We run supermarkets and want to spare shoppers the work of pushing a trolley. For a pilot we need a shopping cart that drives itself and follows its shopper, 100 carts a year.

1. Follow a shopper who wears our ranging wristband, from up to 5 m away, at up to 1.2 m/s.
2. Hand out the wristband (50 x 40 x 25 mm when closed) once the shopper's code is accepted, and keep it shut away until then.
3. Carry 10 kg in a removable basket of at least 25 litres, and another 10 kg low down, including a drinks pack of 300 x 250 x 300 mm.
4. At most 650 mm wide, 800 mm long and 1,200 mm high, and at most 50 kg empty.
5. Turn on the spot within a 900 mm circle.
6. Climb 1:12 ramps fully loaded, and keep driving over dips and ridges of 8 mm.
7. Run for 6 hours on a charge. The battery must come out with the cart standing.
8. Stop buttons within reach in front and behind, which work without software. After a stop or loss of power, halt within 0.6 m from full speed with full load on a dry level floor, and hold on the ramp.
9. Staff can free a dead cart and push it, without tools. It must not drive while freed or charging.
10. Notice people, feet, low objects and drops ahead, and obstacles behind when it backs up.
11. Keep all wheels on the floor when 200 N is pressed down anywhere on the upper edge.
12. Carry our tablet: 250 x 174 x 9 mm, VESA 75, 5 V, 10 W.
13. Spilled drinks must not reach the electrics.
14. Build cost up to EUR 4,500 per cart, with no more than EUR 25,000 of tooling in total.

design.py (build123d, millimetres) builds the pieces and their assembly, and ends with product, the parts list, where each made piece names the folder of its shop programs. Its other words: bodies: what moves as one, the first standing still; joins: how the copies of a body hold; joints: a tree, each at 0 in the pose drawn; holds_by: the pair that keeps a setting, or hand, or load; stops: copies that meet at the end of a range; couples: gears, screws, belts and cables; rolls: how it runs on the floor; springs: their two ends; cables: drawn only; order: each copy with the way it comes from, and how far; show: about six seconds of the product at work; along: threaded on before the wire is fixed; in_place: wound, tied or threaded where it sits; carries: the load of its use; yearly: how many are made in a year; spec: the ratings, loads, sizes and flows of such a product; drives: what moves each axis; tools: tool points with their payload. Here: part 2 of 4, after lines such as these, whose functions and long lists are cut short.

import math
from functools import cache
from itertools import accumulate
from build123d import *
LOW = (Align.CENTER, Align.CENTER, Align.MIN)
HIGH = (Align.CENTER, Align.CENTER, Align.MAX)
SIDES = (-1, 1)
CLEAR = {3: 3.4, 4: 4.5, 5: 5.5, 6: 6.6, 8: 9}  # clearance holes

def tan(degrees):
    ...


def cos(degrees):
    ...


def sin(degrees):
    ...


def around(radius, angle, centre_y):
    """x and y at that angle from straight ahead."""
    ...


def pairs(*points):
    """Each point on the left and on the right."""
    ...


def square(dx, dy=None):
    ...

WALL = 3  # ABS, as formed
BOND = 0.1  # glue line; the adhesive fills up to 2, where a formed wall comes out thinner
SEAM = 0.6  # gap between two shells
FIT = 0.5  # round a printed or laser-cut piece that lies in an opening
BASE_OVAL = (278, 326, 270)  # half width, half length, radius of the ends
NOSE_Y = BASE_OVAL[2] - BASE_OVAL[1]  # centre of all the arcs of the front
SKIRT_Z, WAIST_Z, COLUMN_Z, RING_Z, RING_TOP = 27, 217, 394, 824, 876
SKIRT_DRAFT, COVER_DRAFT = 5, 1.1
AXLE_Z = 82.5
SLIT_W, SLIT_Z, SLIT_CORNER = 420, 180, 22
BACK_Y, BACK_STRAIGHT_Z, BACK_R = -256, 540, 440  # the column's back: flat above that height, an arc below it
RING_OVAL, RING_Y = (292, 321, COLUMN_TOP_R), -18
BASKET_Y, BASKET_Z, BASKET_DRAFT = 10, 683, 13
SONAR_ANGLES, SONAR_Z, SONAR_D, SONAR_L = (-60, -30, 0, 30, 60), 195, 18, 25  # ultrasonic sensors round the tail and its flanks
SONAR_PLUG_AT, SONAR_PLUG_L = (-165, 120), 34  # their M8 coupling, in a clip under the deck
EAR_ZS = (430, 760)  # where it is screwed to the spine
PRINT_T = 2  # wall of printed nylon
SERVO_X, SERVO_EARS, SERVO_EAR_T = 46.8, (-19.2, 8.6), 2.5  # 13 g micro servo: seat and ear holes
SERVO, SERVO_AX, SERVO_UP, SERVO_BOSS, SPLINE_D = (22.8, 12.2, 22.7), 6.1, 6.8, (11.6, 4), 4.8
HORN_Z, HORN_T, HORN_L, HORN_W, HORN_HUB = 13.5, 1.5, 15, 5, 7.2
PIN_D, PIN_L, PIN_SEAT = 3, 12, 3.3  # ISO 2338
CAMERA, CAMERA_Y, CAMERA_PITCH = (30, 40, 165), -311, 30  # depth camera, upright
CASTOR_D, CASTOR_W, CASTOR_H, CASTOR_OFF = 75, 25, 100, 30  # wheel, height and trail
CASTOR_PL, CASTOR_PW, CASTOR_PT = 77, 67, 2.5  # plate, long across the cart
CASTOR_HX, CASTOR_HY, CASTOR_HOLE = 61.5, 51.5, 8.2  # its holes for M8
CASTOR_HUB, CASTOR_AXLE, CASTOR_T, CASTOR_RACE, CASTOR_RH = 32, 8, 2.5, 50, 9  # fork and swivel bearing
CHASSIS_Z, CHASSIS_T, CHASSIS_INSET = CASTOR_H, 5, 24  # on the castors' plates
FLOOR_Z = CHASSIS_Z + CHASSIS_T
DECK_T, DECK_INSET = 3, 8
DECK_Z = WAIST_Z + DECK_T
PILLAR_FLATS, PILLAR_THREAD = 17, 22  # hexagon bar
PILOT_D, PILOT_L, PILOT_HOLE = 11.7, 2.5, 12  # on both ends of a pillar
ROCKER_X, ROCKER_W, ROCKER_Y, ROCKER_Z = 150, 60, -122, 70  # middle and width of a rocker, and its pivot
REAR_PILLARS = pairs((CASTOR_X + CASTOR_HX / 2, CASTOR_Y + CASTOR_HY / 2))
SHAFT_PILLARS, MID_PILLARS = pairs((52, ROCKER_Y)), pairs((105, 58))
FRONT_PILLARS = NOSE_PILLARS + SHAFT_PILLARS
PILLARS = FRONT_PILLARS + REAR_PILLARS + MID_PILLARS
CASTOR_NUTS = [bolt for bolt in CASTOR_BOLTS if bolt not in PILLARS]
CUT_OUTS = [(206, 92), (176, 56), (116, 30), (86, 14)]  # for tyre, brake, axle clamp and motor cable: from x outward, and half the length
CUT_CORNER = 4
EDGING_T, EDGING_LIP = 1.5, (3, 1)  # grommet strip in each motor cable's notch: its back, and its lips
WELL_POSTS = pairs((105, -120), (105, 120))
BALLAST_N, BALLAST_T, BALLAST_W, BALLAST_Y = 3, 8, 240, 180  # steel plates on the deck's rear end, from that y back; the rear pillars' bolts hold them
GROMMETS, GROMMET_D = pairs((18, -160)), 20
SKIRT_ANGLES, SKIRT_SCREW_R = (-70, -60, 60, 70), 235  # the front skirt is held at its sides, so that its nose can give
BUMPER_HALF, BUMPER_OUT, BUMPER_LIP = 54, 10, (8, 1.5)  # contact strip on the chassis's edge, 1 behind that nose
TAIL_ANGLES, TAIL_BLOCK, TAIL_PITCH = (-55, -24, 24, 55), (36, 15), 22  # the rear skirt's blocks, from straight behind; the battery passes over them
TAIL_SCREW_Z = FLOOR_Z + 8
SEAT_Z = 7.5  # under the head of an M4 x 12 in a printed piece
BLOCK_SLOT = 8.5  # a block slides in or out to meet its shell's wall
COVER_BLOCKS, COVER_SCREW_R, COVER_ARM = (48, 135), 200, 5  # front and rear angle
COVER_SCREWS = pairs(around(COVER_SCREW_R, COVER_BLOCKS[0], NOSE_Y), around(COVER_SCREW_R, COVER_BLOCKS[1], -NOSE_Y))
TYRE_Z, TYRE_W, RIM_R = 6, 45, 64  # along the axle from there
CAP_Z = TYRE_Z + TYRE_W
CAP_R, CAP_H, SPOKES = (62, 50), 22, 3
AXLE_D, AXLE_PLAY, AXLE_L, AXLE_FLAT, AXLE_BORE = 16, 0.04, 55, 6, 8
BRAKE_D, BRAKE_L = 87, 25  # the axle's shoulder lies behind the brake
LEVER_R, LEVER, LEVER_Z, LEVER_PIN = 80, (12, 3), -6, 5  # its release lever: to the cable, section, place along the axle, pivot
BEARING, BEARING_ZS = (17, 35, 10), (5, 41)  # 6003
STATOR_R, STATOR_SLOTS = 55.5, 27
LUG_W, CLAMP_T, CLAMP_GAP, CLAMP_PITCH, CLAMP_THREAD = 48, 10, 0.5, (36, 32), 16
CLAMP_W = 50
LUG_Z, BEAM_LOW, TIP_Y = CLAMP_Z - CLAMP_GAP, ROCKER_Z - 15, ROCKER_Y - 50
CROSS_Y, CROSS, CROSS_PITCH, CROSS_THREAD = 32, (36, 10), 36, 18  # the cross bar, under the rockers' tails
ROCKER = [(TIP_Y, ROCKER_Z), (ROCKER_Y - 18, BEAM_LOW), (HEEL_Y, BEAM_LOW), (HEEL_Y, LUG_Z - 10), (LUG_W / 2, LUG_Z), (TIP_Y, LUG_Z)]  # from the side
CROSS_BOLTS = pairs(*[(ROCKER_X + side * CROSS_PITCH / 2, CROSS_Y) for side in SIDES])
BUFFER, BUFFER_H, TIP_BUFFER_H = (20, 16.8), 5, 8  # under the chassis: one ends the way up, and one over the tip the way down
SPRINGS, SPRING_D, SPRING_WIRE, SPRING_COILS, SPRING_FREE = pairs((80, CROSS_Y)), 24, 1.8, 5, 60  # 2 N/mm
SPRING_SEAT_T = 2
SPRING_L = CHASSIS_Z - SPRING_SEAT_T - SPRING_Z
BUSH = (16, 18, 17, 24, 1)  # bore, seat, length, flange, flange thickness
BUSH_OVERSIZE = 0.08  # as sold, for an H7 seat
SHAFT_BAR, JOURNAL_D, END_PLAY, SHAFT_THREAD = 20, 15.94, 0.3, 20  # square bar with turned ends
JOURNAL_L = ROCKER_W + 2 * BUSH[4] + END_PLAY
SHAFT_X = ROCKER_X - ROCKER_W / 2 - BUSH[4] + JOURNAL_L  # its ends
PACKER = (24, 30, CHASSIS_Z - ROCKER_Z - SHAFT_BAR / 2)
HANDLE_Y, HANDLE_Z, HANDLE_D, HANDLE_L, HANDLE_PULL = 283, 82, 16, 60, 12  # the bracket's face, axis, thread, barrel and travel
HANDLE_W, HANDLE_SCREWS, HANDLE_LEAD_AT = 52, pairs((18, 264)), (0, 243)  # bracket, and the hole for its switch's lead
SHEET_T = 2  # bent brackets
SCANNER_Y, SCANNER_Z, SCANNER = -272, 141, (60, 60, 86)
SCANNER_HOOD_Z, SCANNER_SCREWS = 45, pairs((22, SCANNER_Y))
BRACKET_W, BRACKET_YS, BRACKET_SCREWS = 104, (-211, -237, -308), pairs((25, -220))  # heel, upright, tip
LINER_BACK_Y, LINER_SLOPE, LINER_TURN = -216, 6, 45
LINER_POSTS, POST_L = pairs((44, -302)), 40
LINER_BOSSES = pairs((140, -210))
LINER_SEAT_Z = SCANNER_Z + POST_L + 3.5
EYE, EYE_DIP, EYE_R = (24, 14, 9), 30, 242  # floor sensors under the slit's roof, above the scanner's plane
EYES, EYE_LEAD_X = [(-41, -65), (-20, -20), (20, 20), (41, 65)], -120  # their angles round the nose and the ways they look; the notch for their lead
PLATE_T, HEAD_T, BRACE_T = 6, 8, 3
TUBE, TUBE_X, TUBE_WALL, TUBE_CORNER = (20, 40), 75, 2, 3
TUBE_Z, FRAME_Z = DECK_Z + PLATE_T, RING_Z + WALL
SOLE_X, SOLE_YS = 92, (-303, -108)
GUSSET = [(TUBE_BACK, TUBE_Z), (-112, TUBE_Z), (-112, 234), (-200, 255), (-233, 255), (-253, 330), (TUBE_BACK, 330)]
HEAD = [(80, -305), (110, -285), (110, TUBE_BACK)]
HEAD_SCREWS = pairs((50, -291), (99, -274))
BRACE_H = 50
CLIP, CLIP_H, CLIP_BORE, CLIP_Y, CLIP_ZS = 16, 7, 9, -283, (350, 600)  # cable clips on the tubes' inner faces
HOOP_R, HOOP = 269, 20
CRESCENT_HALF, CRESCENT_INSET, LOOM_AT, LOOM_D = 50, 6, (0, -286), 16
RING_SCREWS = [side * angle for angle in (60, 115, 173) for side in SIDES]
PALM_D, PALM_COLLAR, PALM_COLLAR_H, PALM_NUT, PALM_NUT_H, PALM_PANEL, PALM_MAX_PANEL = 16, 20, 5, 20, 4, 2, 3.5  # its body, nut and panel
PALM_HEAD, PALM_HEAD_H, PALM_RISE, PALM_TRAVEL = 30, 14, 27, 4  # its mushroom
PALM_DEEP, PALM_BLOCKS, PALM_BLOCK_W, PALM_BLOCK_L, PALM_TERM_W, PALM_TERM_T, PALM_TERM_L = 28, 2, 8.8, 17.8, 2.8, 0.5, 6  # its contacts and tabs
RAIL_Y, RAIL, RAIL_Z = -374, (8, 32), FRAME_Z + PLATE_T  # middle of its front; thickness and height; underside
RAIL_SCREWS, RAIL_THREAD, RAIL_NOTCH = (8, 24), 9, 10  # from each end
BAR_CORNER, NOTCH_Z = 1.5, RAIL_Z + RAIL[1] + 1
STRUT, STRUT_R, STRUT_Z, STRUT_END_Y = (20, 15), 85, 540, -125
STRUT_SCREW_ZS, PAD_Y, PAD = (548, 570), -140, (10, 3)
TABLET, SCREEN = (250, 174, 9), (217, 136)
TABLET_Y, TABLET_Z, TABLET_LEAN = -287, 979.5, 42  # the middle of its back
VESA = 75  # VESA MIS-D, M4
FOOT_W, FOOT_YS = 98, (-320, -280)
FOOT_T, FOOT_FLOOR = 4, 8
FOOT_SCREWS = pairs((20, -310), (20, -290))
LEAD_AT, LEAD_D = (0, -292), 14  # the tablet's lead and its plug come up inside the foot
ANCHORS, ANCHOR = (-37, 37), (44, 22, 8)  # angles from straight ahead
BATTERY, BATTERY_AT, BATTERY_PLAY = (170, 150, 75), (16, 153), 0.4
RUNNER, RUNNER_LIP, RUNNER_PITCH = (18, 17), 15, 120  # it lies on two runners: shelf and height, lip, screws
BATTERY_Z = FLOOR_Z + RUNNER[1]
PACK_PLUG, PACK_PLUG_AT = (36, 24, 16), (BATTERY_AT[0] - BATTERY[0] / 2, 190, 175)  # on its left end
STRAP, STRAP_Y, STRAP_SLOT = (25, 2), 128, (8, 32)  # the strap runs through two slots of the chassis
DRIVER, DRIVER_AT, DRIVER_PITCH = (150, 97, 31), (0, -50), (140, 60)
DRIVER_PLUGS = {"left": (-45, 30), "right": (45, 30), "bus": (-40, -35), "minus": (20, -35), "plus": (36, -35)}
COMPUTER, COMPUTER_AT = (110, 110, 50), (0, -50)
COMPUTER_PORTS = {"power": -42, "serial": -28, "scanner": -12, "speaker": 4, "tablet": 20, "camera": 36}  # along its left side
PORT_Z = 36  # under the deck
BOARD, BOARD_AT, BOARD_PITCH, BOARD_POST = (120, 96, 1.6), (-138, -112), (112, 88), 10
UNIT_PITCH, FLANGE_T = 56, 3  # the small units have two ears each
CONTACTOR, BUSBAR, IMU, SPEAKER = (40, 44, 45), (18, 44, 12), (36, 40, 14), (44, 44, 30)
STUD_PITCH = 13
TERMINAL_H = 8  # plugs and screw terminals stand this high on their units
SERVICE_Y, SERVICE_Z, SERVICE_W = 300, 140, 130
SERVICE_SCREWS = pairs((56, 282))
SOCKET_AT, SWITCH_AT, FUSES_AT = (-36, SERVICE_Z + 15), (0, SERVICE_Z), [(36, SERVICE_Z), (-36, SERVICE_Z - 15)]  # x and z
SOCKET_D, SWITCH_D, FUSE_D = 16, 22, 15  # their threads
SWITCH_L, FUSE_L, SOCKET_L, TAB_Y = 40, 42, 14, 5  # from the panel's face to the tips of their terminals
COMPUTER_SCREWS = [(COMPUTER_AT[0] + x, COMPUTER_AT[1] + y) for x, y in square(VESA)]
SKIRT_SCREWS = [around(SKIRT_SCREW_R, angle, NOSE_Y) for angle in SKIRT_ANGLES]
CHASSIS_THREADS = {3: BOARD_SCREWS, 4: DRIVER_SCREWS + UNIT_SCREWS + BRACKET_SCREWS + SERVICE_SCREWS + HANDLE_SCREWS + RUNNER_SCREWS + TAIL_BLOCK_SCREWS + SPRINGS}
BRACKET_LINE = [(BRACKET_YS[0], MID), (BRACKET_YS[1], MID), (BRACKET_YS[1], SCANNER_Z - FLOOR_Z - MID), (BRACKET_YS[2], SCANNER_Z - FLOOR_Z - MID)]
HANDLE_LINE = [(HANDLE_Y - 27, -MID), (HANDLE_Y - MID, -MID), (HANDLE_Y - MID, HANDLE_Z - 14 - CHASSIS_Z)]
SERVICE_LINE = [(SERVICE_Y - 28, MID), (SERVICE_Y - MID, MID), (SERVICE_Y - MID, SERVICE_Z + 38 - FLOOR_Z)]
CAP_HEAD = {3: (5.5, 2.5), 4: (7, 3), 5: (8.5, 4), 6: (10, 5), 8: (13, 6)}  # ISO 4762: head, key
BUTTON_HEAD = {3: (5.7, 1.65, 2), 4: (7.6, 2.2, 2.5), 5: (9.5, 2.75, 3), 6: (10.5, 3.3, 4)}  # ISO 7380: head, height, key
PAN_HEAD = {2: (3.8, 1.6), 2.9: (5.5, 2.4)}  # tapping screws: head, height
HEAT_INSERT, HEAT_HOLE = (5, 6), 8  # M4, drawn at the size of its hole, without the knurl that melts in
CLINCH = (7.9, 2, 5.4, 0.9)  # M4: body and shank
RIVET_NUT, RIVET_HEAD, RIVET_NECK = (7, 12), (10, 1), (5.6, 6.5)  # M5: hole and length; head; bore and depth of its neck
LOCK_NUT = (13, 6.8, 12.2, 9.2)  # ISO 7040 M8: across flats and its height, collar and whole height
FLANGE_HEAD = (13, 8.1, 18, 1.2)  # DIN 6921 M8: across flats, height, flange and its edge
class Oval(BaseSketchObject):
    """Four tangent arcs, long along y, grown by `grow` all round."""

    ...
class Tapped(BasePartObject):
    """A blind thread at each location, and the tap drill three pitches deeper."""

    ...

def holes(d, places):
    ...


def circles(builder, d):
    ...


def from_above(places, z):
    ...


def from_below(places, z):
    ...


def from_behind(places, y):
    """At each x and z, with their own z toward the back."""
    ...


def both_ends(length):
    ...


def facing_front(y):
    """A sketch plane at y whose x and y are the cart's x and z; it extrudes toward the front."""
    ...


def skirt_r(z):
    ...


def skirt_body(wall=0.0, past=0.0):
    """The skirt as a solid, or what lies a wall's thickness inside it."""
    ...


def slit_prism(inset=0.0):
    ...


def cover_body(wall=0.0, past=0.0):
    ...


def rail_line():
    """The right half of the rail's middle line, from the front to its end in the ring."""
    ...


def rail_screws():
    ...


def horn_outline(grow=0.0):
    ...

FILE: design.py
def make_skirt_block():
    """Bonded in the front skirt, it stands on the chassis; -y points outward."""
    wall_r = skirt_r(FLOOR_Z) - WALL / cos(SKIRT_DRAFT) - BOND
    with BuildPart() as block:
        with BuildSketch(Plane.YZ):
            Polygon((7, 0), (7, 10), (-10, 10), (-17, 24), (-25, 24), (-25, 0), align=None)
        extrude(amount=13, both=True)
        with Locations((0, SKIRT_SCREW_R)):
            Cone(wall_r, wall_r + 30 * tan(SKIRT_DRAFT), 30, align=LOW, mode=Mode.INTERSECT)
        Cylinder(HEAT_INSERT[0] / 2, HEAT_HOLE, align=LOW, mode=Mode.SUBTRACT)
    return block.part


def make_tail_block():
    """It stays on the chassis, and the rear skirt is screwed to it from outside; -y points outward."""
    wall_r, (wide, high) = skirt_r(FLOOR_Z) - WALL / cos(SKIRT_DRAFT), TAIL_BLOCK
    mouth = Plane((0, SKIRT_SCREW_R - skirt_r(TAIL_SCREW_Z), TAIL_SCREW_Z - FLOOR_Z), (1, 0, 0), (0, -cos(SKIRT_DRAFT), -sin(SKIRT_DRAFT))).offset(-WALL)
    with BuildPart() as block:
        with Locations((0, 7)):
            Box(wide, 32, high, align=(Align.CENTER, Align.MAX, Align.MIN))
        with Locations((0, SKIRT_SCREW_R)):
            Cone(wall_r, wall_r + high * tan(SKIRT_DRAFT), high, align=LOW, mode=Mode.INTERSECT)
        with Locations(*pairs((TAIL_PITCH / 2, 0, high))):
            CounterBoreHole(CLEAR[4] / 2, 4, high - SEAT_Z)
        with Locations(mouth.offset(1)):
            Cylinder(HEAT_INSERT[0] / 2, HEAT_HOLE + 1, align=HIGH, mode=Mode.SUBTRACT)
    return block.part


def cover_block_at(side, end):
    return Location((*COVER_SCREWS[2 * end + (side > 0)], DECK_Z), (0, 0, side * COVER_BLOCKS[end]))


def cover_block(end, lean):
    """Bonded in the cover, with an arm that reaches in under the well's opening; -y points outward."""
    wall, high = COVER_SCREW_R - BASE_OVAL[2] + WALL, 26
    inner = wall + 5 + high * tan(lean)
    with BuildPart() as block:
        with BuildSketch(Plane.YZ):
            Polygon((8, 0), (8, COVER_ARM), (wall + 9, COVER_ARM), (inner, high), (wall - 5, high), (wall - 5, 0), align=None)
        extrude(amount=12, both=True)
        with BuildSketch(Plane.YZ):
            Polygon((-9, COVER_ARM), (inner, high), (wall, high), (wall, COVER_ARM), align=None)
        extrude(amount=2, both=True)
        add(cover_block_at(1, end).inverse() * cover_body(WALL + BOND, 4), mode=Mode.INTERSECT)
        with BuildSketch():
            SlotOverall(BLOCK_SLOT, CLEAR[4], rotation=90)
        extrude(amount=COVER_ARM, mode=Mode.SUBTRACT)
    return block.part


def make_cover_block_front():
    return cover_block(0, COVER_DRAFT)


def make_cover_block_right():
    return cover_block(1, 32)


def make_cover_block_left():
    with BuildPart() as block:
        mirror(cover_block(1, 32), Plane.YZ)
    return block.part


def liner_room(wall):
    """The slit above a floor that rises inward, so that crumbs slide out."""
    low, r = SLIT_Z + FIT + wall, skirt_r(SLIT_Z)
    with BuildPart() as room:
        add(slit_prism(FIT + wall))
        split(bisect_by=facing_front(LINER_BACK_Y + PRINT_T - wall))
        with Locations((0, NOSE_Y, low - 20 * tan(LINER_SLOPE))):
            Cone(r + 20, 100, (r - 80) * tan(LINER_SLOPE), align=LOW, mode=Mode.SUBTRACT)
    return room.part


def make_slit_liner():
    """Turned, so that it lies across the printer's bed."""
    with BuildPart() as liner:
        add(liner_room(0) & skirt_body())
        add(liner_room(PRINT_T), mode=Mode.SUBTRACT)
        split(bisect_by=Plane.XY.offset(WAIST_Z - SEAM), keep=Keep.BOTTOM)
        with Locations((0, SCANNER_Y, SLIT_Z)):
            Box(SCANNER[0] + 2, SCANNER[1] + 2, 40, mode=Mode.SUBTRACT)
        with Locations(*[(x, y, SCANNER_Z + POST_L) for x, y in LINER_POSTS]):
            Cylinder(4.5, LINER_SEAT_Z - SCANNER_Z - POST_L, align=LOW)
            Cylinder(CLEAR[3] / 2, 10, align=LOW, mode=Mode.SUBTRACT)
        with Locations(*[(x, y, WAIST_Z) for x, y in LINER_BOSSES]):
            Box(10, 10, 14, align=HIGH)
            Hole(1.15, 9)
        with Locations((EYE_LEAD_X, LINER_BACK_Y, WAIST_Z)):
            Box(8, 10, 7, align=HIGH, mode=Mode.SUBTRACT)
    return Part([Rot(Z=LINER_TURN) * liner.solid()])


def make_chassis():
    with BuildPart() as plate:
        with BuildSketch():
            Oval(*BASE_OVAL, -CHASSIS_INSET)
            for x, half in CUT_OUTS:
                with Locations(*pairs((x + 100, 0))):
                    RectangleRounded(200, 2 * half, CUT_CORNER, mode=Mode.SUBTRACT)
            for d, places in ((PILOT_HOLE, PILLARS), (CLEAR[8], CASTOR_NUTS), (LOOM_D, [HANDLE_LEAD_AT]), *CHASSIS_THREADS.items()):
                add(holes(d, places), mode=Mode.SUBTRACT)
            for place, angle in zip(SKIRT_SCREWS, SKIRT_ANGLES):
                with Locations(place):
                    SlotOverall(BLOCK_SLOT, CLEAR[4], rotation=angle + 90, mode=Mode.SUBTRACT)
            with Locations(*[(BATTERY_AT[0] + side * BATTERY[0] / 2, STRAP_Y) for side in SIDES]):
                RectangleRounded(*STRAP_SLOT, 3, mode=Mode.SUBTRACT)
        extrude(amount=CHASSIS_T)
    return plate.part


def make_deck():
    """It roofs battery and switchgear without an opening."""
    with BuildPart() as deck:
        with BuildSketch():
            Oval(*BASE_OVAL, -DECK_INSET)
            for d, places in ((SCANNER[0] + 2, [(0, SCANNER_Y)]), (GROMMET_D, GROMMETS), (PILOT_HOLE, PILLARS),
                              (CLEAR[4], COMPUTER_SCREWS), (CLEAR[3], LINER_BOSSES), (CLINCH[2], WELL_POSTS + COVER_SCREWS)):
                add(holes(d, places), mode=Mode.SUBTRACT)
        extrude(amount=DECK_T)
    return deck.part


def make_ballast_plate():
    """One of a stack above the rear castors, which keeps them down when someone leans on the rail."""
    with BuildPart() as plate:
        with BuildSketch():
            Oval(*BASE_OVAL, -CHASSIS_INSET)
            with Locations((0, BALLAST_Y)):
                Rectangle(BALLAST_W, 200, align=(Align.CENTER, Align.MIN), mode=Mode.INTERSECT)
            add(holes(CLEAR[8], REAR_PILLARS), mode=Mode.SUBTRACT)
        extrude(amount=BALLAST_T)
    return plate.part


def make_pillar():
    """From the tip of its lower pilot."""
    length = WAIST_Z - FLOOR_Z + 2 * PILOT_L
    with BuildPart() as pillar:
        Cylinder(PILOT_D / 2, length, align=LOW)
        chamfer(pillar.edges().filter_by(GeomType.CIRCLE), 0.5)
        extrude(hexagon(PILLAR_FLATS, PILOT_L), amount=WAIST_Z - FLOOR_Z)
        with Locations(*both_ends(length)):
            Tapped(8, PILLAR_THREAD)
    return pillar.part


def rocker_outline():
    with BuildSketch(mode=Mode.PRIVATE) as side:
        Polygon(*ROCKER, align=None)
        fillet(side.vertices(), 2)
    return side.sketch


def make_rocker():
    """About its own middle plane; y and z are the cart's."""
    with BuildPart() as rocker:
        with BuildSketch(Plane.YZ):
            add(rocker_outline())
            add(holes(BUSH[1], [(ROCKER_Y, ROCKER_Z)]), mode=Mode.SUBTRACT)
            add(holes(AXLE_D, [(0, AXLE_Z)]), mode=Mode.SUBTRACT)  # open at the top, for the axle's flat and the motor's cable
        extrude(amount=ROCKER_W / 2, both=True)
        chamfer(circles(rocker, BUSH[1]), 0.5)
        with Locations(*from_above(square(*CLAMP_PITCH), LUG_Z)):
            Tapped(5, CLAMP_THREAD)
        with Locations(*from_below(pairs((CROSS_PITCH / 2, CROSS_Y)), BEAM_LOW)):
            Tapped(8, CROSS_THREAD)
    return rocker.part


def make_cross_bar():
    with BuildPart() as bar:
        with BuildSketch():
            with Locations((0, CROSS_Y)):
                RectangleRounded(2 * ROCKER_X + ROCKER_W, CROSS[0], 4)
            add(holes(CLEAR[8], CROSS_BOLTS), mode=Mode.SUBTRACT)
            add(holes(4, SPRINGS), mode=Mode.SUBTRACT)
        extrude(amount=CROSS[1])
    return bar.part


def make_spring():
    """At its fitted length."""
    return tube(SPRING_D - 2 * SPRING_WIRE, SPRING_D, SPRING_L)


def make_spring_seat():
    spigot = SPRING_D / 2 - SPRING_WIRE - 0.4
    with BuildPart() as seat:
        Cylinder(spigot, SEAT_Z, align=LOW)
        chamfer(seat.edges().sort_by(Axis.Z)[-1], 2)
        Cylinder(SPRING_D / 2 + 1, SPRING_SEAT_T, align=LOW)
        Hole(CLEAR[4] / 2)
    return seat.part


def make_rocker_shaft():
    """Along z from one end; both rockers turn on it, so that the wheels stay parallel."""
    with BuildPart() as shaft:
        Cylinder(JOURNAL_D / 2, 2 * SHAFT_X, align=LOW)
        chamfer(shaft.edges().filter_by(GeomType.CIRCLE), 0.5)
        with Locations((0, 0, SHAFT_X)):
            Box(SHAFT_BAR, SHAFT_BAR, 2 * (SHAFT_X - JOURNAL_L))
        with Locations(*both_ends(2 * SHAFT_X)):
            Tapped(8, SHAFT_THREAD)
        with Locations(*[Location((SHAFT_BAR / 2, 0, SHAFT_X + x), (0, 90, 0)) for x, _ in SHAFT_PILLARS]):
            Hole(CLEAR[8] / 2)
    return shaft.part


def make_packer():
    with BuildPart() as packer:
        with BuildSketch():
            Rectangle(*PACKER[:2])
            Circle(CLEAR[8] / 2, mode=Mode.SUBTRACT)
        extrude(amount=PACKER[2])
    return packer.part


def make_axle_clamp():
    """It presses on the axle's flat."""
    with BuildPart() as clamp:
        with BuildSketch():
            RectangleRounded(CLAMP_W, LUG_W, 4)
            add(holes(CLEAR[5], square(*CLAMP_PITCH)), mode=Mode.SUBTRACT)
        extrude(amount=CLAMP_T)
    return clamp.part


class BentSheet(BasePartObject):
    """Sheet bent along x at an inside radius of one thickness, through the corners of its middle line in y and z."""

    def __init__(self, corners, width):
        with BuildPart() as sheet:
            with BuildSketch(Plane.YZ):
                with BuildLine():
                    FilletPolyline(*corners, radius=1.5 * SHEET_T)
                trace(line_width=SHEET_T)
            extrude(amount=width / 2, both=True)
        super().__init__(sheet.part)


def make_scanner_bracket():
    with BuildPart() as bracket:
        BentSheet(BRACKET_LINE, BRACKET_W)
        extrude(holes(CLEAR[4], BRACKET_SCREWS), amount=SHEET_T, mode=Mode.SUBTRACT)
        extrude(holes(CLEAR[3], SCANNER_SCREWS + LINER_POSTS), amount=SCANNER_Z, mode=Mode.SUBTRACT)
    return bracket.part


def make_battery_runner():
    """A shelf on two feet, about the line of its screws; its lip, on +y, has a lead-in at each end."""
    wide, high = RUNNER
    with BuildPart() as runner:
        with Locations((0, wide / 2 + WALL / 2)):
            Box(BATTERY[0], WALL, high + RUNNER_LIP, align=LOW)
        chamfer(runner.edges().filter_by(Axis.Z).group_by(Axis.Y)[0], 1.5)
        with Locations((0, 0, high)):
            Box(BATTERY[0] - 3, wide, WALL, align=HIGH)
        with Locations(*pairs((RUNNER_PITCH / 2, 0, high))):
            Box(14, wide, high, align=HIGH)
            CounterBoreHole(CLEAR[4] / 2, 4, high - SEAT_Z)
    return runner.part


def make_handle_bracket():
    with BuildPart() as bracket:
        BentSheet(HANDLE_LINE, HANDLE_W)
        extrude(holes(CLEAR[4], HANDLE_SCREWS), amount=-SHEET_T, mode=Mode.SUBTRACT)
        extrude(facing_front(HANDLE_Y) * holes(HANDLE_D + 0.3, [(0, HANDLE_Z - CHASSIS_Z)]), amount=SHEET_T, mode=Mode.SUBTRACT)
    return bracket.part


def make_service_panel():
    with BuildPart() as panel:
        BentSheet(SERVICE_LINE, SERVICE_W)
        extrude(holes(CLEAR[4], SERVICE_SCREWS), amount=SHEET_T, mode=Mode.SUBTRACT)
        with BuildSketch(facing_front(SERVICE_Y)):
            for d, places in ((SOCKET_D, [SOCKET_AT]), (SWITCH_D, [SWITCH_AT]), (FUSE_D, FUSES_AT)):
                add(holes(d + 0.3, [(x, z - FLOOR_Z) for x, z in places]))
        extrude(amount=SHEET_T, mode=Mode.SUBTRACT)
    return panel.part


def make_spine_sole():
    with BuildPart() as sole:
        with BuildSketch():
            with Locations((0, sum(SOLE_YS) / 2)):
                RectangleRounded(2 * SOLE_X, SOLE_YS[1] - SOLE_YS[0], 4)
            with Locations((0, SCANNER_Y - 30)):
                SlotCenterToCenter(60, SCANNER[0] + 12, rotation=90, mode=Mode.SUBTRACT)
            with Locations((0, GROMMETS[0][1])):
                RectangleRounded(64, 44, 10, mode=Mode.SUBTRACT)
            add(holes(CLEAR[8], FRONT_PILLARS), mode=Mode.SUBTRACT)
        extrude(amount=PLATE_T)
    return sole.part


def tube_section(w, h):
    with BuildSketch(mode=Mode.PRIVATE) as section:
        RectangleRounded(w, h, TUBE_CORNER)
        RectangleRounded(w - 2 * TUBE_WALL, h - 2 * TUBE_WALL, TUBE_CORNER - TUBE_WALL, mode=Mode.SUBTRACT)
    return section.sketch


def make_spine_tube():
    with BuildPart() as spine:
        extrude(tube_section(*TUBE), amount=FRAME_Z - HEAD_T - TUBE_Z)
        with Locations(*from_behind([(0, z - TUBE_Z) for z in EAR_ZS], TUBE[1] / 2)):
            Hole(CLEAR[4] / 2)
        with Locations(*from_behind([(0, z - TUBE_Z) for z in STRUT_SCREW_ZS], TUBE[1] / 2)):
            Hole(RIVET_NUT[0] / 2, TUBE_WALL + 1)
    return spine.part


def make_gusset():
    with BuildPart() as gusset:
        with BuildSketch() as side:
            Polygon(*GUSSET, align=None)
            fillet(side.vertices().sort_by_distance(GUSSET[4])[0], 15)
        extrude(amount=PLATE_T)
    return gusset.part


def make_spine_brace():
    """Ties the tubes together, and carries the depth camera."""
    with BuildPart() as brace:
        with BuildSketch():
            Rectangle(2 * TUBE_X - TUBE[0], BRACE_H)
            add(holes(CLEAR[4], [(0, side * CAMERA_PITCH / 2) for side in SIDES]), mode=Mode.SUBTRACT)
        extrude(amount=BRACE_T)
    return brace.part


def head_outline():
    return Face(Wire.make_polygon(HEAD + [(-x, y) for x, y in HEAD[::-1]]))


def make_spine_head():
    with BuildPart() as head:
        with BuildSketch():
            add(head_outline())
            with Locations((0, LOOM_AT[1] + 3)):
                RectangleRounded(56, 28, 5, mode=Mode.SUBTRACT)
            add(holes(8, HEAD_SCREWS), mode=Mode.SUBTRACT)
        extrude(amount=HEAD_T)
    return head.part


def make_hoop():
    with BuildPart() as hoop:
        revolve(Plane.XZ * Pos(HOOP_R, HOOP / 2) * tube_section(HOOP, HOOP), Axis.Z)
        extrude(holes(CLEAR[4], [around(HOOP_R, angle, 0) for angle in RING_SCREWS]), amount=HOOP, mode=Mode.SUBTRACT)
    return hoop.part


def make_crescent():
    """Welded to the front of the hoop; the spine, the rail and the tablet's foot are screwed to it."""
    with BuildPart() as crescent:
        with BuildSketch():
            with Locations((0, RING_Y)):
                Oval(*RING_OVAL, -CRESCENT_INSET)
            Polygon((0, BASKET_Y), around(600, -CRESCENT_HALF, BASKET_Y), around(600, CRESCENT_HALF, BASKET_Y), align=None, mode=Mode.INTERSECT)
            with Locations((0, BASKET_Y)):
                Circle(HOOP_R + HOOP / 2, mode=Mode.SUBTRACT)
            for d, places in ((CLEAR[8], HEAD_SCREWS), (4, FOOT_SCREWS), (CLEAR[4], rail_screws()), (LOOM_D, [LOOM_AT])):
                add(holes(d, places), mode=Mode.SUBTRACT)
        extrude(amount=PLATE_T)
    return crescent.part


def make_rail():
    with BuildPart() as rail:
        with BuildSketch(Plane.YZ):
            with Locations((RAIL_Y, RAIL[1] / 2)):
                RectangleRounded(*RAIL, BAR_CORNER)
        sweep(path=rail_line())
        mirror(about=Plane.YZ)
        with Locations(*from_below(rail_screws(), 0)):
            Tapped(4, RAIL_THREAD)
    return rail.part


def make_strut():
    """Under the basket's floor; its foot lies on the column's back."""
    y, z = BACK_Y + STRUT[1] / 2, BASKET_Z - PAD[1] - STRUT[1] / 2
    with BuildPart() as strut:
        with BuildLine(Plane.YZ) as path:
            FilletPolyline((y, STRUT_Z), (y, z), (STRUT_END_Y, z), radius=STRUT_R)
        with BuildSketch(Plane.XY.offset(STRUT_Z)):
            with Locations((0, y)):
                RectangleRounded(*STRUT, BAR_CORNER)
        sweep(path=path.wire())
        with Locations(*from_behind([(0, z) for z in STRUT_SCREW_ZS], BACK_Y + STRUT[1])):
            Hole(CLEAR[5] / 2, STRUT[1])
    return strut.part


TABLET_BACK = Plane((0, TABLET_Y, TABLET_Z), (1, 0, 0), (0, -cos(TABLET_LEAN), sin(TABLET_LEAN)))


def make_foot():
    """A red wedge, open at the back; its sloping plate is a VESA 75 face."""
    top, under = (TABLET_BACK.from_local_coords((0, VESA / 2 + 9, z)) for z in (0, -FOOT_T))
    front, back = FOOT_YS
    with BuildPart() as foot:
        with BuildSketch(Plane.YZ):
            Polygon((front, RING_TOP), (back, RING_TOP), (back, RING_TOP + 50), (under.Y, under.Z), (top.Y, top.Z),
                    (front, TABLET_Z + (front - TABLET_Y) / tan(TABLET_LEAN)), align=None)
        extrude(amount=FOOT_W / 2, both=True)
        fillet(foot.edges().filter_by(Axis.Z).group_by(Axis.Y)[0], 4)
        with BuildPart(mode=Mode.SUBTRACT):
            with Locations((0, front + 3, RING_TOP + FOOT_FLOOR)):
                Box(FOOT_W - 6, 100, 160, align=(Align.CENTER, Align.MIN, Align.MIN))
            split(bisect_by=TABLET_BACK.offset(-FOOT_T), keep=Keep.BOTTOM)
        with BuildSketch(TABLET_BACK):
            add(holes(CLEAR[4], square(VESA)))
            with Locations((0, -7)):  # a driver reaches the screws in the floor through this window
                RectangleRounded(54, 78, 2)
        extrude(amount=-FOOT_T - 1, mode=Mode.SUBTRACT)
        with BuildSketch(Plane.XY.offset(RING_TOP)):
            add(holes(CLEAR[4], FOOT_SCREWS))
            add(holes(LEAD_D, [LEAD_AT]))
        extrude(amount=FOOT_FLOOR, mode=Mode.SUBTRACT)
    return foot.part


def make_control_board():
    with BuildPart() as board:
        with BuildSketch():
            RectangleRounded(*BOARD[:2], 3)
            add(holes(3.2, square(*BOARD_PITCH)), mode=Mode.SUBTRACT)
        extrude(amount=BOARD[2])
    return board.part


# ---- Bought parts


def tube(bore, outside, length, z=0.0):
    with BuildPart() as ring:
        with BuildSketch(Plane.XY.offset(z)):
            Circle(outside / 2)
            Circle(bore / 2, mode=Mode.SUBTRACT)
        extrude(amount=length)
    return ring.part


def turned(*profile):
    """A solid of revolution about z, from radii and heights."""
    with BuildPart() as part:
        with BuildSketch(Plane.XZ):
            Polygon(*profile, align=None)
        revolve(axis=Axis.Z)
    return part.part


def hexagon(flats, z=0.0):
    with BuildSketch(Plane.XY.offset(z), mode=Mode.PRIVATE) as outline:
        RegularPolygon(flats / 2, 6, major_radius=False)
    return outline.sketch


@cache
def make_cap_screw(d, length):
    head, key = CAP_HEAD[d]
    with BuildPart() as screw:
        Cylinder(head / 2, d, align=LOW)
        chamfer(screw.edges().sort_by(Axis.Z)[-1], d / 10)
        Cylinder(d / 2, length, align=HIGH)
        extrude(hexagon(key, d), amount=-0.55 * d, mode=Mode.SUBTRACT)
    return screw.part

@cache
def make_button_screw(d, length):
    head, high, key = BUTTON_HEAD[d]
    with BuildPart() as screw:
        with BuildSketch(Plane.XZ):
            with BuildLine():
                Polyline((0.65 * key, high), (0, high), (0, -length), (d / 2, -length), (d / 2, 0), (head / 2, 0), (head / 2, 0.35))
                RadiusArc((0.65 * key, high), (head / 2, 0.35), 0.6 * head)
            make_face()
        revolve(axis=Axis.Z)
        extrude(hexagon(key, high), amount=-0.65 * high, mode=Mode.SUBTRACT)
    return screw.part


@cache
def make_flange_bolt(length):
    flats, high, flange, edge = FLANGE_HEAD
    with BuildPart() as bolt:
        add(turned((0, -length), (3.2, -length), (4, 1 - length), (4, 0), (flange / 2, 0), (flange / 2, edge), (flats / 2 - 0.5, 2 * edge), (0, 2 * edge)))
        extrude(hexagon(flats, edge), amount=high - edge)
    return bolt.part


@cache
def make_tapping_screw(d, length):
    head, high = PAN_HEAD[d]
    with BuildPart() as screw:
        Cylinder(head / 2, high, align=LOW)
        fillet(screw.edges().sort_by(Axis.Z)[-1], high / 2)
        Cylinder(d / 2, length, align=HIGH)
        with Locations((0, 0, high)), PolarLocations(0, 2, angular_range=180):
            Box(head / 2, d / 5, high / 2, align=HIGH, mode=Mode.SUBTRACT)
    return screw.part


def make_nut(d, flats, high):
    with BuildPart() as nut:
        extrude(hexagon(flats), amount=high)
        Hole(d / 2)
    return nut.part


def make_lock_nut():
    with BuildPart() as nut:
        add(make_nut(8, *LOCK_NUT[:2]))
        add(tube(8, *LOCK_NUT[2:]))
    return nut.part


def make_clinch_nut():
    with BuildPart() as nut:
        Cylinder(CLINCH[0] / 2, CLINCH[1], align=LOW)
        Cylinder(CLINCH[2] / 2, CLINCH[3], align=HIGH)
        Hole(4 / 2)
    return nut.part


def make_rivet_nut():
    """Before it is set: the collar behind the wall is left out"""
    r, (neck, depth) = RIVET_NUT[0] / 2, RIVET_NECK
    return turned((neck / 2, RIVET_HEAD[1]), (RIVET_HEAD[0] / 2, RIVET_HEAD[1]), (RIVET_HEAD[0] / 2, 0), (r, 0), (r, -RIVET_NUT[1]), (5 / 2, -RIVET_NUT[1]), (5 / 2, -depth), (neck / 2, -depth))


def make_washer(sizes):
    return tube(*sizes)


def make_cable_clip():
    """Its sticky face lies on z = 0, and the bundle runs along y."""
    with BuildPart() as clip:
        Box(CLIP, CLIP, 1.5, align=LOW)
        with Locations(Location((0, 0, CLIP_H), (90, 0, 0))):
            Cylinder(CLIP_BORE / 2 + 1.5, 8)
            Cylinder(CLIP_BORE / 2, 8, mode=Mode.SUBTRACT)
    return clip.part


def make_heat_insert():
    return tube(4, HEAT_INSERT[0], HEAT_INSERT[1], -HEAT_INSERT[1])


def make_standoff(d, flats, length, stud=0):
    with BuildPart() as post:
        extrude(hexagon(flats), amount=length)
        with Locations(*both_ends(length)[: 1 if stud else 2]):
            Hole(d / 2, min(8, length - 3))
        if stud:
            Cylinder(d / 2, stud, align=HIGH)
    return post.part


def make_pin():
    with BuildPart() as pin:
        Cylinder(PIN_D / 2, PIN_L, align=LOW)
        chamfer(pin.edges().filter_by(GeomType.CIRCLE), 0.3)
    return pin.part


def make_bush():
    bore, seat, length, flange, t = BUSH
    seat += BUSH_OVERSIZE
    return turned((bore / 2, t), (flange / 2, t), (flange / 2, 0), (seat / 2, 0), (seat / 2, t - length + 0.8), (seat / 2 - 0.4, t - length), (bore / 2, t - length))


def make_buffer(high):
    return turned((0, 0), (BUFFER[0] / 2, 0), (BUFFER[1] / 2, -high), (0, -high))


def make_grommet(hole, panel):
    """A slit nylon bushing that snaps into a panel, whose top is z = 0."""
    r, bore, under = hole / 2 - 0.05, hole / 2 - 1.25, -panel - 0.1
    with BuildPart() as grommet:
        add(turned((bore, 1.5), (r + 1.6, 1.5), (r + 1.6, 0), (r, 0), (r, under), (r + 0.5, under), (r - 0.5, under - 3), (bore, under - 3)))
        fillet(grommet.edges().group_by(Axis.Z)[-1], 0.8)
        with PolarLocations(r, 4):
            Box(4, 1.5, 10, align=HIGH, mode=Mode.SUBTRACT)
    return grommet.part


def make_edging():
    """It covers the chassis's cut edge where a motor cable moves with its rocker; z = 0 is the middle of the plate. Its lips are drawn without their serrations"""
    (mouth, _), (back, half) = CUT_OUTS[-2:]
    lip, lip_t = EDGING_LIP
    with BuildPart() as edging:
        with BuildLine() as path:
            FilletPolyline((mouth, half), (back, half), (back, -half), (mouth, -half), radius=CUT_CORNER)
        with BuildSketch(Plane.YZ.offset(mouth)) as section:
            with Locations((half + (lip - EDGING_T) / 2, 0)):
                Rectangle(lip + EDGING_T, CHASSIS_T + 2 * lip_t)
            fillet(section.vertices().group_by(Axis.X)[0], EDGING_T)
            with Locations((half + lip, 0)):
                Rectangle(2 * lip, CHASSIS_T, mode=Mode.SUBTRACT)
        sweep(path=path.wire())
    return edging.part


def make_pad():
    with BuildPart() as pad:
        Cylinder(PAD[0] / 2, PAD[1], align=HIGH)
        fillet(pad.edges().sort_by(Axis.Z)[0], 1)
    return pad.part


def make_battery_strap():
    """Drawn tight round the battery and under the chassis, without its buckle"""
    high = BATTERY_Z + BATTERY[2] - CHASSIS_Z
    with BuildPart() as strap:
        with BuildSketch(Plane.XZ):
            with Locations((0, high / 2)):
                RectangleRounded(BATTERY[0] + 2 * STRAP[1], high + 2 * STRAP[1], 4 + STRAP[1])
                RectangleRounded(BATTERY[0], high, 4, mode=Mode.SUBTRACT)
        extrude(amount=STRAP[0] / 2, both=True)
    return strap.part


def make_bumper():
    """A hollow rubber nose round a switching strip, with two lips that grip the chassis; about the centre of the nose."""
    edge, (lip, lip_t) = BASE_OVAL[2] - CHASSIS_INSET, BUMPER_LIP
    with BuildPart() as strip:
        with BuildSketch(Plane.XZ.rotated((0, 0, -90 - BUMPER_HALF))) as section:
            with Locations((edge + (BUMPER_OUT - lip) / 2, 0)):
                Rectangle(BUMPER_OUT + lip, CHASSIS_T + 2 * lip_t)
            fillet(section.vertices().group_by(Axis.X)[-1], 3.5)
            with Locations((edge - lip, 0)):
                Rectangle(2 * lip, CHASSIS_T - 0.4, mode=Mode.SUBTRACT)
            with Locations((edge + BUMPER_OUT / 2, 0)):
                SlotOverall(BUMPER_OUT - 3, CHASSIS_T, mode=Mode.SUBTRACT)
        revolve(axis=Axis.Z, revolution_arc=2 * BUMPER_HALF)
    return strip.part


def make_castor_plate():
    with BuildPart() as plate:
        with Locations((0, 0, -CASTOR_PT / 2)):
            Box(CASTOR_PL, CASTOR_PW, CASTOR_PT)
        fillet(plate.edges().filter_by(Axis.Z), 2.5 * CASTOR_PT)
        with GridLocations(CASTOR_HX, CASTOR_HY, 2, 2):
            Hole(CASTOR_HOLE / 2)
        with Locations((0, 0, -CASTOR_PT)):  # upper ball race
            Cone(0.36 * CASTOR_RACE, 0.46 * CASTOR_RACE, 0.45 * CASTOR_RH, rotation=(180, 0, 0), align=LOW)
        floor = CASTOR_PT + CASTOR_RH + CASTOR_T
        with Locations((0, 0, -floor / 2 - 0.2)):  # king pin, riveted under the fork
            Cylinder(CASTOR_AXLE / 2 + 1, floor + 0.4 - CASTOR_PT)
        with Locations((0, 0, -floor - 0.2)):
            Cone(0.8 * CASTOR_AXLE + 1, 0.6 * CASTOR_AXLE, 0.3 * CASTOR_AXLE, rotation=(180, 0, 0), align=LOW)
        Cylinder(0.8 * CASTOR_AXLE, CASTOR_PT, mode=Mode.SUBTRACT)  # the pin's head lies sunk in the plate
    return plate.part


def make_castor_fork():
    top, axle = -CASTOR_PT - CASTOR_RH, CASTOR_D / 2 - CASTOR_H
    with BuildPart() as fork:
        with BuildSketch(Plane.YZ):  # bent sheet: a crown and two legs
            with Locations((0, top - CASTOR_H)):
                RectangleRounded(CASTOR_HUB + 2 * CASTOR_T, 2 * CASTOR_H, 2.5 * CASTOR_T)
                RectangleRounded(CASTOR_HUB, 2 * CASTOR_H - 2 * CASTOR_T, 1.5 * CASTOR_T, mode=Mode.SUBTRACT)
        extrude(amount=2 * CASTOR_D, both=True)
        with BuildSketch(Plane.XZ):  # outline from the side
            with Locations((-CASTOR_OFF, axle)):
                Circle(1.3 * CASTOR_AXLE)
            with Locations((0, top - CASTOR_RH / 2)):
                Rectangle(CASTOR_RACE, CASTOR_RH)
            make_hull()
        extrude(amount=CASTOR_D, both=True, mode=Mode.INTERSECT)
        with Locations((0, 0, top)):  # lower ball race
            Cone(CASTOR_RACE / 2, 0.46 * CASTOR_RACE, 0.5 * CASTOR_RH, align=LOW)
        with Locations((0, 0, top)):
            Cylinder(CASTOR_AXLE / 2 + 1.1, 3 * CASTOR_RH, mode=Mode.SUBTRACT)
        with Locations(Location((-CASTOR_OFF, 0, axle), (90, 0, 0))):
            Cylinder(CASTOR_AXLE / 2, CASTOR_HUB + 2 * CASTOR_T + 1.6 * CASTOR_AXLE)
        for side in (-1, 1):  # bolt head and nut
            with BuildSketch(Plane((-CASTOR_OFF, side * (CASTOR_HUB / 2 + CASTOR_T), axle), (1, 0, 0), (0, side, 0))):
                RegularPolygon(0.8 * CASTOR_AXLE, 6, major_radius=False)
            extrude(amount=0.65 * CASTOR_AXLE)
    return fork.part


def make_castor_wheel():
    with BuildPart() as wheel:
        with Locations(Location((-CASTOR_OFF, 0, CASTOR_D / 2 - CASTOR_H), (90, 0, 0))):
            Cylinder(CASTOR_D / 2, CASTOR_W)
        fillet(wheel.edges().filter_by(GeomType.CIRCLE), 0.16 * CASTOR_W)
        for side in (-1, 1):
            with Locations(Location((-CASTOR_OFF, side * CASTOR_W / 2, CASTOR_D / 2 - CASTOR_H), (90, 0, 0))):
                Cylinder(0.38 * CASTOR_D, 0.06 * CASTOR_W, mode=Mode.SUBTRACT)  # the rim lies in from the tread
                Cylinder(0.33 * CASTOR_D, 0.6 * CASTOR_W, mode=Mode.SUBTRACT)
        with Locations(Location((-CASTOR_OFF, 0, CASTOR_D / 2 - CASTOR_H), (90, 0, 0))):
            Cylinder(0.9 * CASTOR_AXLE + 2, CASTOR_HUB - 0.4)
            Cylinder(CASTOR_AXLE / 2 + 0.1, 2 * CASTOR_HUB, mode=Mode.SUBTRACT)
    return wheel.part


def make_hub_stator():
    """The hollow axle with its flat, and the slotted core; z runs outward from the brake."""
    seat, (z0, z1), r, end = BEARING[0] / 2, (BEARING_ZS[0], BEARING_ZS[1] + BEARING[2]), (AXLE_D - AXLE_PLAY) / 2, -BRAKE_L - AXLE_L
    with BuildPart() as stator:
        add(turned((AXLE_BORE / 2, end), (r - 1, end), (r, end + 1), (r, -BRAKE_L), (10, -BRAKE_L), (10, z0), (seat, z0), (seat, 15), (11, 15), (11, 26), (36, 26), (36, 14),
                   (STATOR_R, 14), (STATOR_R, 42), (36, 42), (36, 30), (11, 30), (11, 41), (seat, 41), (seat, z1), (0, z1), (0, 24), (AXLE_BORE / 2, 24)))
        with Locations((0, 0, 28)), PolarLocations(STATOR_R - 6, STATOR_SLOTS):
            Box(14, 3, 30, mode=Mode.SUBTRACT)
        with Locations((-AXLE_FLAT - 2, 0, -BRAKE_L)):
            Box(4, AXLE_D, AXLE_L, align=HIGH, mode=Mode.SUBTRACT)
    return stator.part


def lever_arm(root, hole):
    """A flat arm along x, from that radius to the release cable."""
    with BuildSketch(mode=Mode.PRIVATE) as arm:
        with Locations((root, 0)):
            Rectangle(LEVER_R - root, LEVER[0], align=(Align.MIN, Align.CENTER))
        with Locations((LEVER_R, 0)):
            Circle(LEVER[0] / 2)
            Circle(hole / 2, mode=Mode.SUBTRACT)
    return arm.sketch


def make_hub_brake():
    """Coil, springs and armature in one case, keyed to the axle, with the release lever's pivots and an abutment for its cable."""
    r, back = BRAKE_D / 2, 0.5 - BRAKE_L
    with BuildPart() as brake:
        add(turned((10, back), (r - 1, back), (r, back + 1), (r, 2), (17, 2), (17, -0.9), (r - 4, -0.9), (r - 4, -6.1), (10, -6.1)))
        extrude(Plane.XY.offset(back) * lever_arm(r - 4, 5.2), amount=LEVER[1])
        with Locations(*[(0, side * (r + 2), LEVER_Z) for side in SIDES]):
            Cylinder(LEVER_PIN / 2, 8, rotation=(90, 0, 0))
    return brake.part


def make_hub_brake_lever():
    """A yoke round half of the case; pulled inward, it lifts the armature off the disc."""
    r = BRAKE_D / 2 + 2
    with BuildPart() as lever:
        add(tube(2 * r, 2 * r + 5, 10, LEVER_Z - 5))
        split(bisect_by=Plane.YZ.offset(-5))
        extrude(Plane.XY.offset(LEVER_Z - LEVER[1] / 2) * lever_arm(r + 1, 2), amount=LEVER[1])
        with Locations((0, 0, LEVER_Z)):
            Cylinder(LEVER_PIN / 2 + 0.1, 3 * r, rotation=(90, 0, 0), mode=Mode.SUBTRACT)
    return lever.part


def make_handle_body():
    """The bracket's face is z = 0. A switch in the barrel opens as soon as the handle is pulled."""
    r = HANDLE_D / 2
    return turned((0, -HANDLE_L), (r - 0.7, -HANDLE_L), (r - 0.7, -10), (r, -10), (r, 0), (r + 2, 0), (r + 2, 4), (4.05, 4), (4.05, 10 - HANDLE_L), (0, 10 - HANDLE_L))


def make_handle_grip():
    with BuildPart() as grip:
        with BuildSketch(Plane.XY.offset(20)):
            SlotOverall(54, 14)
        extrude(amount=10)
        fillet(grip.edges().filter_by(Plane.XY), 3)
        with Locations((0, 0, 10 - HANDLE_L)):
            Cylinder(4, HANDLE_L + 10, align=LOW)
    return grip.part


def make_hub_brake_disc():
    """The lined disc, on the hub's neck."""
    return turned((10.5, -6), (BRAKE_D / 2 - 5, -6), (BRAKE_D / 2 - 5, -1), (16, -1), (16, 3), (10.5, 3))


def make_hub_rotor():
    """The magnet rim with its two side plates."""
    seat, gap = BEARING[1] / 2, STATOR_R + 0.5
    return turned((10.5, 3), (22, 3), (24, TYRE_Z), (RIM_R, TYRE_Z), (RIM_R, CAP_Z), (24, CAP_Z), (22, 55), (0, 55), (0, 53), (14, 53), (14, CAP_Z), (seat, CAP_Z), (seat, 41),
                  (22, 41), (22, 46), (gap, 46), (gap, 10), (22, 10), (22, 15), (seat, 15), (seat, 5), (14, 5), (14, 4.5), (10.5, 4.5))


def make_hub_bearing_inner():
    return tube(BEARING[0], (BEARING[0] + BEARING[1]) / 2 - 0.1, BEARING[2])


def make_hub_bearing_outer():
    return tube((BEARING[0] + BEARING[1]) / 2, BEARING[1], BEARING[2])


def make_hub_tyre():
    with BuildPart() as tyre:
        add(tube(2 * RIM_R, 2 * AXLE_Z, TYRE_W, TYRE_Z))
        fillet(tyre.edges().filter_by(GeomType.CIRCLE).group_by(SortBy.RADIUS)[-1], 10)
        for side in SIDES:
            add(tube(2 * AXLE_Z - 4, 2 * AXLE_Z + 2, 2, TYRE_Z + TYRE_W / 2 + side * 6 - 1), mode=Mode.SUBTRACT)
    return tyre.part


def make_hub_cap():
    top = CAP_Z + CAP_H
    with BuildPart() as cap:
        add(turned((CAP_R[0], CAP_Z), (CAP_R[1], top), (CAP_R[1] - 4, top), (CAP_R[1] - 4, top - 3), (CAP_R[1] - 2, top - 3), (CAP_R[1] - 2, top - 5), (CAP_R[0] - 3, CAP_Z)))
        with BuildSketch(Plane.XY.offset(top)):
            Circle(6)
            with PolarLocations(CAP_R[1] / 2 - 1, SPOKES):
                Rectangle(CAP_R[1] - 2, 3)
        extrude(amount=-3)
    return cap.part


def make_hub_face():
    with BuildPart() as face:
        with Locations((0, 0, CAP_Z + CAP_H - 3)):
            Cylinder(CAP_R[1] - 2, 2, align=HIGH)
    return face.part


def make_scanner():
    with BuildPart() as scanner:
        with BuildSketch():
            RectangleRounded(*SCANNER[:2], 3)
        extrude(amount=SCANNER_HOOD_Z)
        with Locations((0, 0, SCANNER_HOOD_Z)):
            Cone(SCANNER[0] / 2 - 1, SCANNER[0] / 2 - 5, SCANNER[2] - SCANNER_HOOD_Z, align=LOW)
        with Locations(*from_below([(x, 0) for x, _ in SCANNER_SCREWS], 0)):
            Hole(3 / 2, 6)
    return scanner.part


def make_camera():
    """Its face lies on y = 0, with projector and two lenses."""
    with BuildPart() as camera:
        with BuildSketch(Plane.XZ):
            RectangleRounded(CAMERA[0], CAMERA[2], 8)
        extrude(amount=-CAMERA[1])
        extrude(Plane.XZ * holes(9, [(0, -38), (0, 12), (0, 38)]), amount=-1, mode=Mode.SUBTRACT)
        with Locations(*from_behind([(0, side * CAMERA_PITCH / 2) for side in SIDES], CAMERA[1])):
            Hole(4 / 2, 7)
    return camera.part


def make_tablet():
    with BuildPart() as tablet:
        with BuildSketch():
            RectangleRounded(*TABLET[:2], 8)
        extrude(amount=TABLET[2])
        fillet(tablet.edges().group_by(Axis.Z)[0], 3)
        with BuildSketch(Plane.XY.offset(TABLET[2])):
            Rectangle(SCREEN[0] + 2, SCREEN[1] + 2)
            add(holes(3, [(0, (SCREEN[1] + TABLET[1]) / 4)]))
        extrude(amount=-1, mode=Mode.SUBTRACT)
        with Locations(*from_below(square(VESA), 0)):
            Hole(4 / 2, 5)
    return tablet.part


def make_tablet_screen():
    with BuildPart() as screen:
        with Locations((0, 0, TABLET[2])):
            Box(*SCREEN, 1, align=HIGH)
    return screen.part


def make_anchor():
    with BuildPart() as anchor:
        with BuildSketch():
            RectangleRounded(*ANCHOR[:2], 3)
        extrude(amount=-ANCHOR[2])
    return anchor.part


def make_battery():
    with BuildPart() as battery:
        Box(*BATTERY, align=LOW)
        fillet(battery.edges(), 4)
    return battery.part


def make_battery_plug():
    with BuildPart() as plug:
        Box(*PACK_PLUG, align=LOW)
        fillet(plug.edges().filter_by(Axis.Z), 2)
    return plug.part


def make_sonar():
    """The panel's face is z = 0."""
    r = SONAR_D / 2
    return turned((0, -SONAR_L), (r, -SONAR_L), (r, 0), (r + 2, 0), (r + 2, 1), (r + 1, 2), (r - 2, 2), (r - 2, 1.5), (0, 1.5))


def make_sonar_socket():
    """Its middle lies in the clip."""
    with BuildPart() as socket:
        Cylinder(CLIP_BORE / 2, SONAR_PLUG_L)
        chamfer(socket.edges().filter_by(GeomType.CIRCLE), 1)
    return socket.part


def make_sonar_plug():
    z = SONAR_PLUG_L / 2
    return turned((0, z), (5.2, z), (5.2, z + 10), (4.5, z + 10), (4.5, z + 22), (2.5, z + SONAR_PLUG_L), (0, z + SONAR_PLUG_L))


def make_floor_sensor():
    """Its sticky face lies on z = 0; it looks toward -y, and down."""
    wide, deep, high = EYE
    face = Plane((0, (high * tan(EYE_DIP) - deep) / 2, -high / 2), (1, 0, 0), (0, -cos(EYE_DIP), -sin(EYE_DIP)))
    with BuildPart() as sensor:
        Box(wide, deep, high, align=HIGH)
        split(bisect_by=face, keep=Keep.BOTTOM)
        with BuildSketch(face):
            SlotOverall(10, 5)
        extrude(amount=-0.5, mode=Mode.SUBTRACT)
    return sensor.part


def make_driver():
    with BuildPart() as driver:
        Box(*DRIVER[:2], FLANGE_T, align=LOW)
        Box(DRIVER_PITCH[0] - 12, *DRIVER[1:], align=LOW)
        extrude(holes(CLEAR[4], square(*DRIVER_PITCH)), amount=FLANGE_T, mode=Mode.SUBTRACT)
        with Locations(*[(x, y, DRIVER[2]) for x, y in DRIVER_PLUGS.values()]):
            Box(14, 10, TERMINAL_H, align=LOW)
    return driver.part


def make_computer():
    with BuildPart() as computer:
        with BuildSketch():
            RectangleRounded(*COMPUTER[:2], 6)
        extrude(amount=-COMPUTER[2])
        with Locations((0, 0, -COMPUTER[2])), GridLocations(8, 0, 12, 1):  # fins
            Box(4, COMPUTER[1], 6, align=LOW, mode=Mode.SUBTRACT)
        with Locations(*[(x, -COMPUTER[1] / 2, -PORT_Z) for x in COMPUTER_PORTS.values()]):
            Box(11, 4, 7)
        with Locations(*square(VESA)):
            Hole(4 / 2, 7)
    return computer.part


def eared(width, length, high):
    """A small unit's case, with an ear at each end."""
    with BuildPart() as case:
        with BuildSketch():
            SlotCenterToCenter(UNIT_PITCH, 12, rotation=90)
            add(holes(CLEAR[4], [(0, side * UNIT_PITCH / 2) for side in SIDES]), mode=Mode.SUBTRACT)
        extrude(amount=FLANGE_T)
        with BuildSketch():
            RectangleRounded(width, length, 3)
        extrude(amount=high)
    return case.part


def make_contactor():
    with BuildPart() as contactor:
        add(eared(*CONTACTOR))
        with Locations(*[(0, side * STUD_PITCH, CONTACTOR[2]) for side in SIDES]):
            Box(16, 10, TERMINAL_H, align=LOW)
    return contactor.part


def make_busbar():
    with BuildPart() as busbar:
        add(eared(*BUSBAR))
        with Locations((0, 0, BUSBAR[2])), GridLocations(0, STUD_PITCH, 1, 3):
            Cylinder(4, TERMINAL_H, align=LOW)
    return busbar.part


def make_imu():
    return eared(*IMU)


def make_speaker():
    with BuildPart() as speaker:
        add(eared(*SPEAKER))
        with Locations((0, 0, SPEAKER[2])):
            Cone(6, 18, 5, align=HIGH, mode=Mode.SUBTRACT)
    return speaker.part


def make_main_switch():
    """The panel's face is z = 0."""
    with BuildPart() as switch:
        add(turned((0, -32), (17, -32), (17, -SHEET_T), (11, -SHEET_T), (11, 7), (4.1, 7), (4.1, -3), (7.1, -3), (7.1, -6), (0, -6)))
        with Locations(*[(0, side * 2 * TAB_Y, -SWITCH_L) for side in SIDES]):
            Cylinder(3, SWITCH_L - 32, align=LOW)
    return switch.part


def make_main_switch_knob():
    with BuildPart() as knob:
        add(turned((0, -5.9), (7, -5.9), (7, -3.1), (4, -3.1), (4, 7.1), (10, 7.1), (10, 9), (0, 9)))
        with BuildSketch(Plane.XY.offset(9)):
            SlotOverall(20, 6, rotation=90)
        extrude(amount=8)
    return knob.part


def make_fuse_holder():
    with BuildPart() as holder:
        add(turned((0, 10), (7, 10), (7, 3), (9, 3), (9, 0), (7.5, 0), (7.5, -12), (7, -12), (7, -35), (0, -35)))
        with Locations(*[(0, side * TAB_Y, -FUSE_L) for side in SIDES]):
            Box(6.3, 0.8, FUSE_L - 35, align=LOW)
    return holder.part


def make_charge_socket():
    with BuildPart() as socket:
        add(turned((0, -9.5), (8, -9.5), (8, -4.5), (9.5, -4.5), (9.5, -SHEET_T), (8, -SHEET_T), (8, 9.5), (6.6, 9.5), (6.6, -1), (0, -1)))
        with Locations((0, 0, -SOCKET_L)), PolarLocations(3.8, 5):
            Cylinder(1, 21.5, align=LOW)
    return socket.part


def make_palm_body():
    """A stop button; the face that it is fitted to is z = 0."""
    with BuildPart() as body:
        Cylinder(PALM_COLLAR / 2, PALM_COLLAR_H, align=LOW)
        fillet(body.edges().group_by(Axis.Z)[-1], 1.2)
        Cylinder(PALM_D / 2, PALM_MAX_PANEL + PALM_NUT_H + 2, rotation=(180, 0, 0), align=LOW)
        with Locations((0, 0, PALM_COLLAR_H)):
            Cylinder(0.41 * PALM_D + 0.15, 2 * PALM_TRAVEL + 2, mode=Mode.SUBTRACT)  # the head's stem slides here
    return body.part


def make_palm_head():
    with BuildPart() as head:
        with Locations((0, 0, PALM_RISE - PALM_HEAD_H / 2)):
            Cylinder(PALM_HEAD / 2, PALM_HEAD_H)
        fillet(head.edges().group_by(Axis.Z)[-1], 0.5 * PALM_HEAD_H)
        fillet(head.edges().group_by(Axis.Z)[0], 1.5)
        with Locations((0, 0, PALM_COLLAR_H - 0.8)):
            Cylinder(0.41 * PALM_D, PALM_RISE - PALM_COLLAR_H - 2, align=LOW)
        with BuildSketch(Plane.XY.offset(PALM_RISE)):  # arrows that show the way to turn
            for a in (0, 120, 240):
                SlotArc(CenterArc((0, 0), 0.19 * PALM_HEAD, a, 60), 0.035 * PALM_HEAD)
                with Locations(Location((0.19 * PALM_HEAD * cos(a), 0.19 * PALM_HEAD * sin(a), 0), (0, 0, a + 30))):
                    RegularPolygon(0.07 * PALM_HEAD, 3)
        extrude(amount=-0.7, mode=Mode.SUBTRACT)
    return head.part


def make_palm_nut():
    with BuildPart() as nut:
        with Locations((0, 0, -PALM_PANEL - PALM_NUT_H / 2)):
            Cylinder(PALM_NUT / 2, PALM_NUT_H)
            with PolarLocations(PALM_NUT / 2, 12):
                Cylinder(0.05 * PALM_NUT, PALM_NUT_H, mode=Mode.SUBTRACT)
            Cylinder(PALM_D / 2, PALM_NUT_H, mode=Mode.SUBTRACT)
    return nut.part


def make_palm_contacts():
    top = -PALM_MAX_PANEL - PALM_NUT_H - 2
    with BuildPart() as contacts:
        with Locations((0, 0, top - 3)):
            Box(PALM_COLLAR, PALM_COLLAR, 6)  # coupling on the body's end
        fillet(contacts.edges().filter_by(Axis.Z), 2)
        with Locations((0, 0, (top - 6 - PALM_DEEP) / 2)):
            with GridLocations(PALM_BLOCK_W, 0, PALM_BLOCKS, 1):
                Box(PALM_BLOCK_W - 0.3, PALM_BLOCK_L, PALM_DEEP + top - 6)
        with Locations((0, 0, -PALM_DEEP - PALM_TERM_L / 2)):
            with GridLocations(PALM_BLOCK_W, PALM_BLOCK_L - 1.6 * PALM_TERM_W, PALM_BLOCKS, 2):
                Box(PALM_TERM_W, PALM_TERM_T, PALM_TERM_L)
    return contacts.part


def make_servo_case():
    middle = SERVO_AX - SERVO[0] / 2
    with BuildPart() as case:
        with Locations((middle, 0, SERVO_UP)):
            Box(*SERVO, align=HIGH)
        with BuildSketch():
            with Locations((middle, 0)):
                RectangleRounded(32.3, SERVO[1], 1)
            add(holes(2, [(x, 0) for x in SERVO_EARS]), mode=Mode.SUBTRACT)
        extrude(amount=SERVO_EAR_T)
        with Locations((0, 0, SERVO_UP)):
            Cylinder(SERVO_BOSS[0] / 2, SERVO_BOSS[1], align=LOW)
        with Locations((0, 0, SERVO_UP + SERVO_BOSS[1])):
            Hole(SPLINE_D / 2 + 0.1, 3)
    return case.part


def make_servo_output():
    """The spline with its horn."""
    top = SERVO_UP + SERVO_BOSS[1]
    with BuildPart() as output:
        add(turned((0, top - 3), (SPLINE_D / 2, top - 3), (SPLINE_D / 2, top + 0.5), (HORN_HUB / 2, top + 0.5), (HORN_HUB / 2, HORN_Z), (0, HORN_Z)))
        extrude(Plane.XY.offset(HORN_Z) * Rot(Z=-90) * horn_outline(), amount=HORN_T)
    return output.part


# ---- Places. Left is -x, as seen from the front.
def about(centre_y, z, angle, radius):
    """At that angle from straight ahead, with its own -y pointing outward."""
    return Location((0, centre_y, z), (0, 0, angle)) * Location((0, -radius, 0))
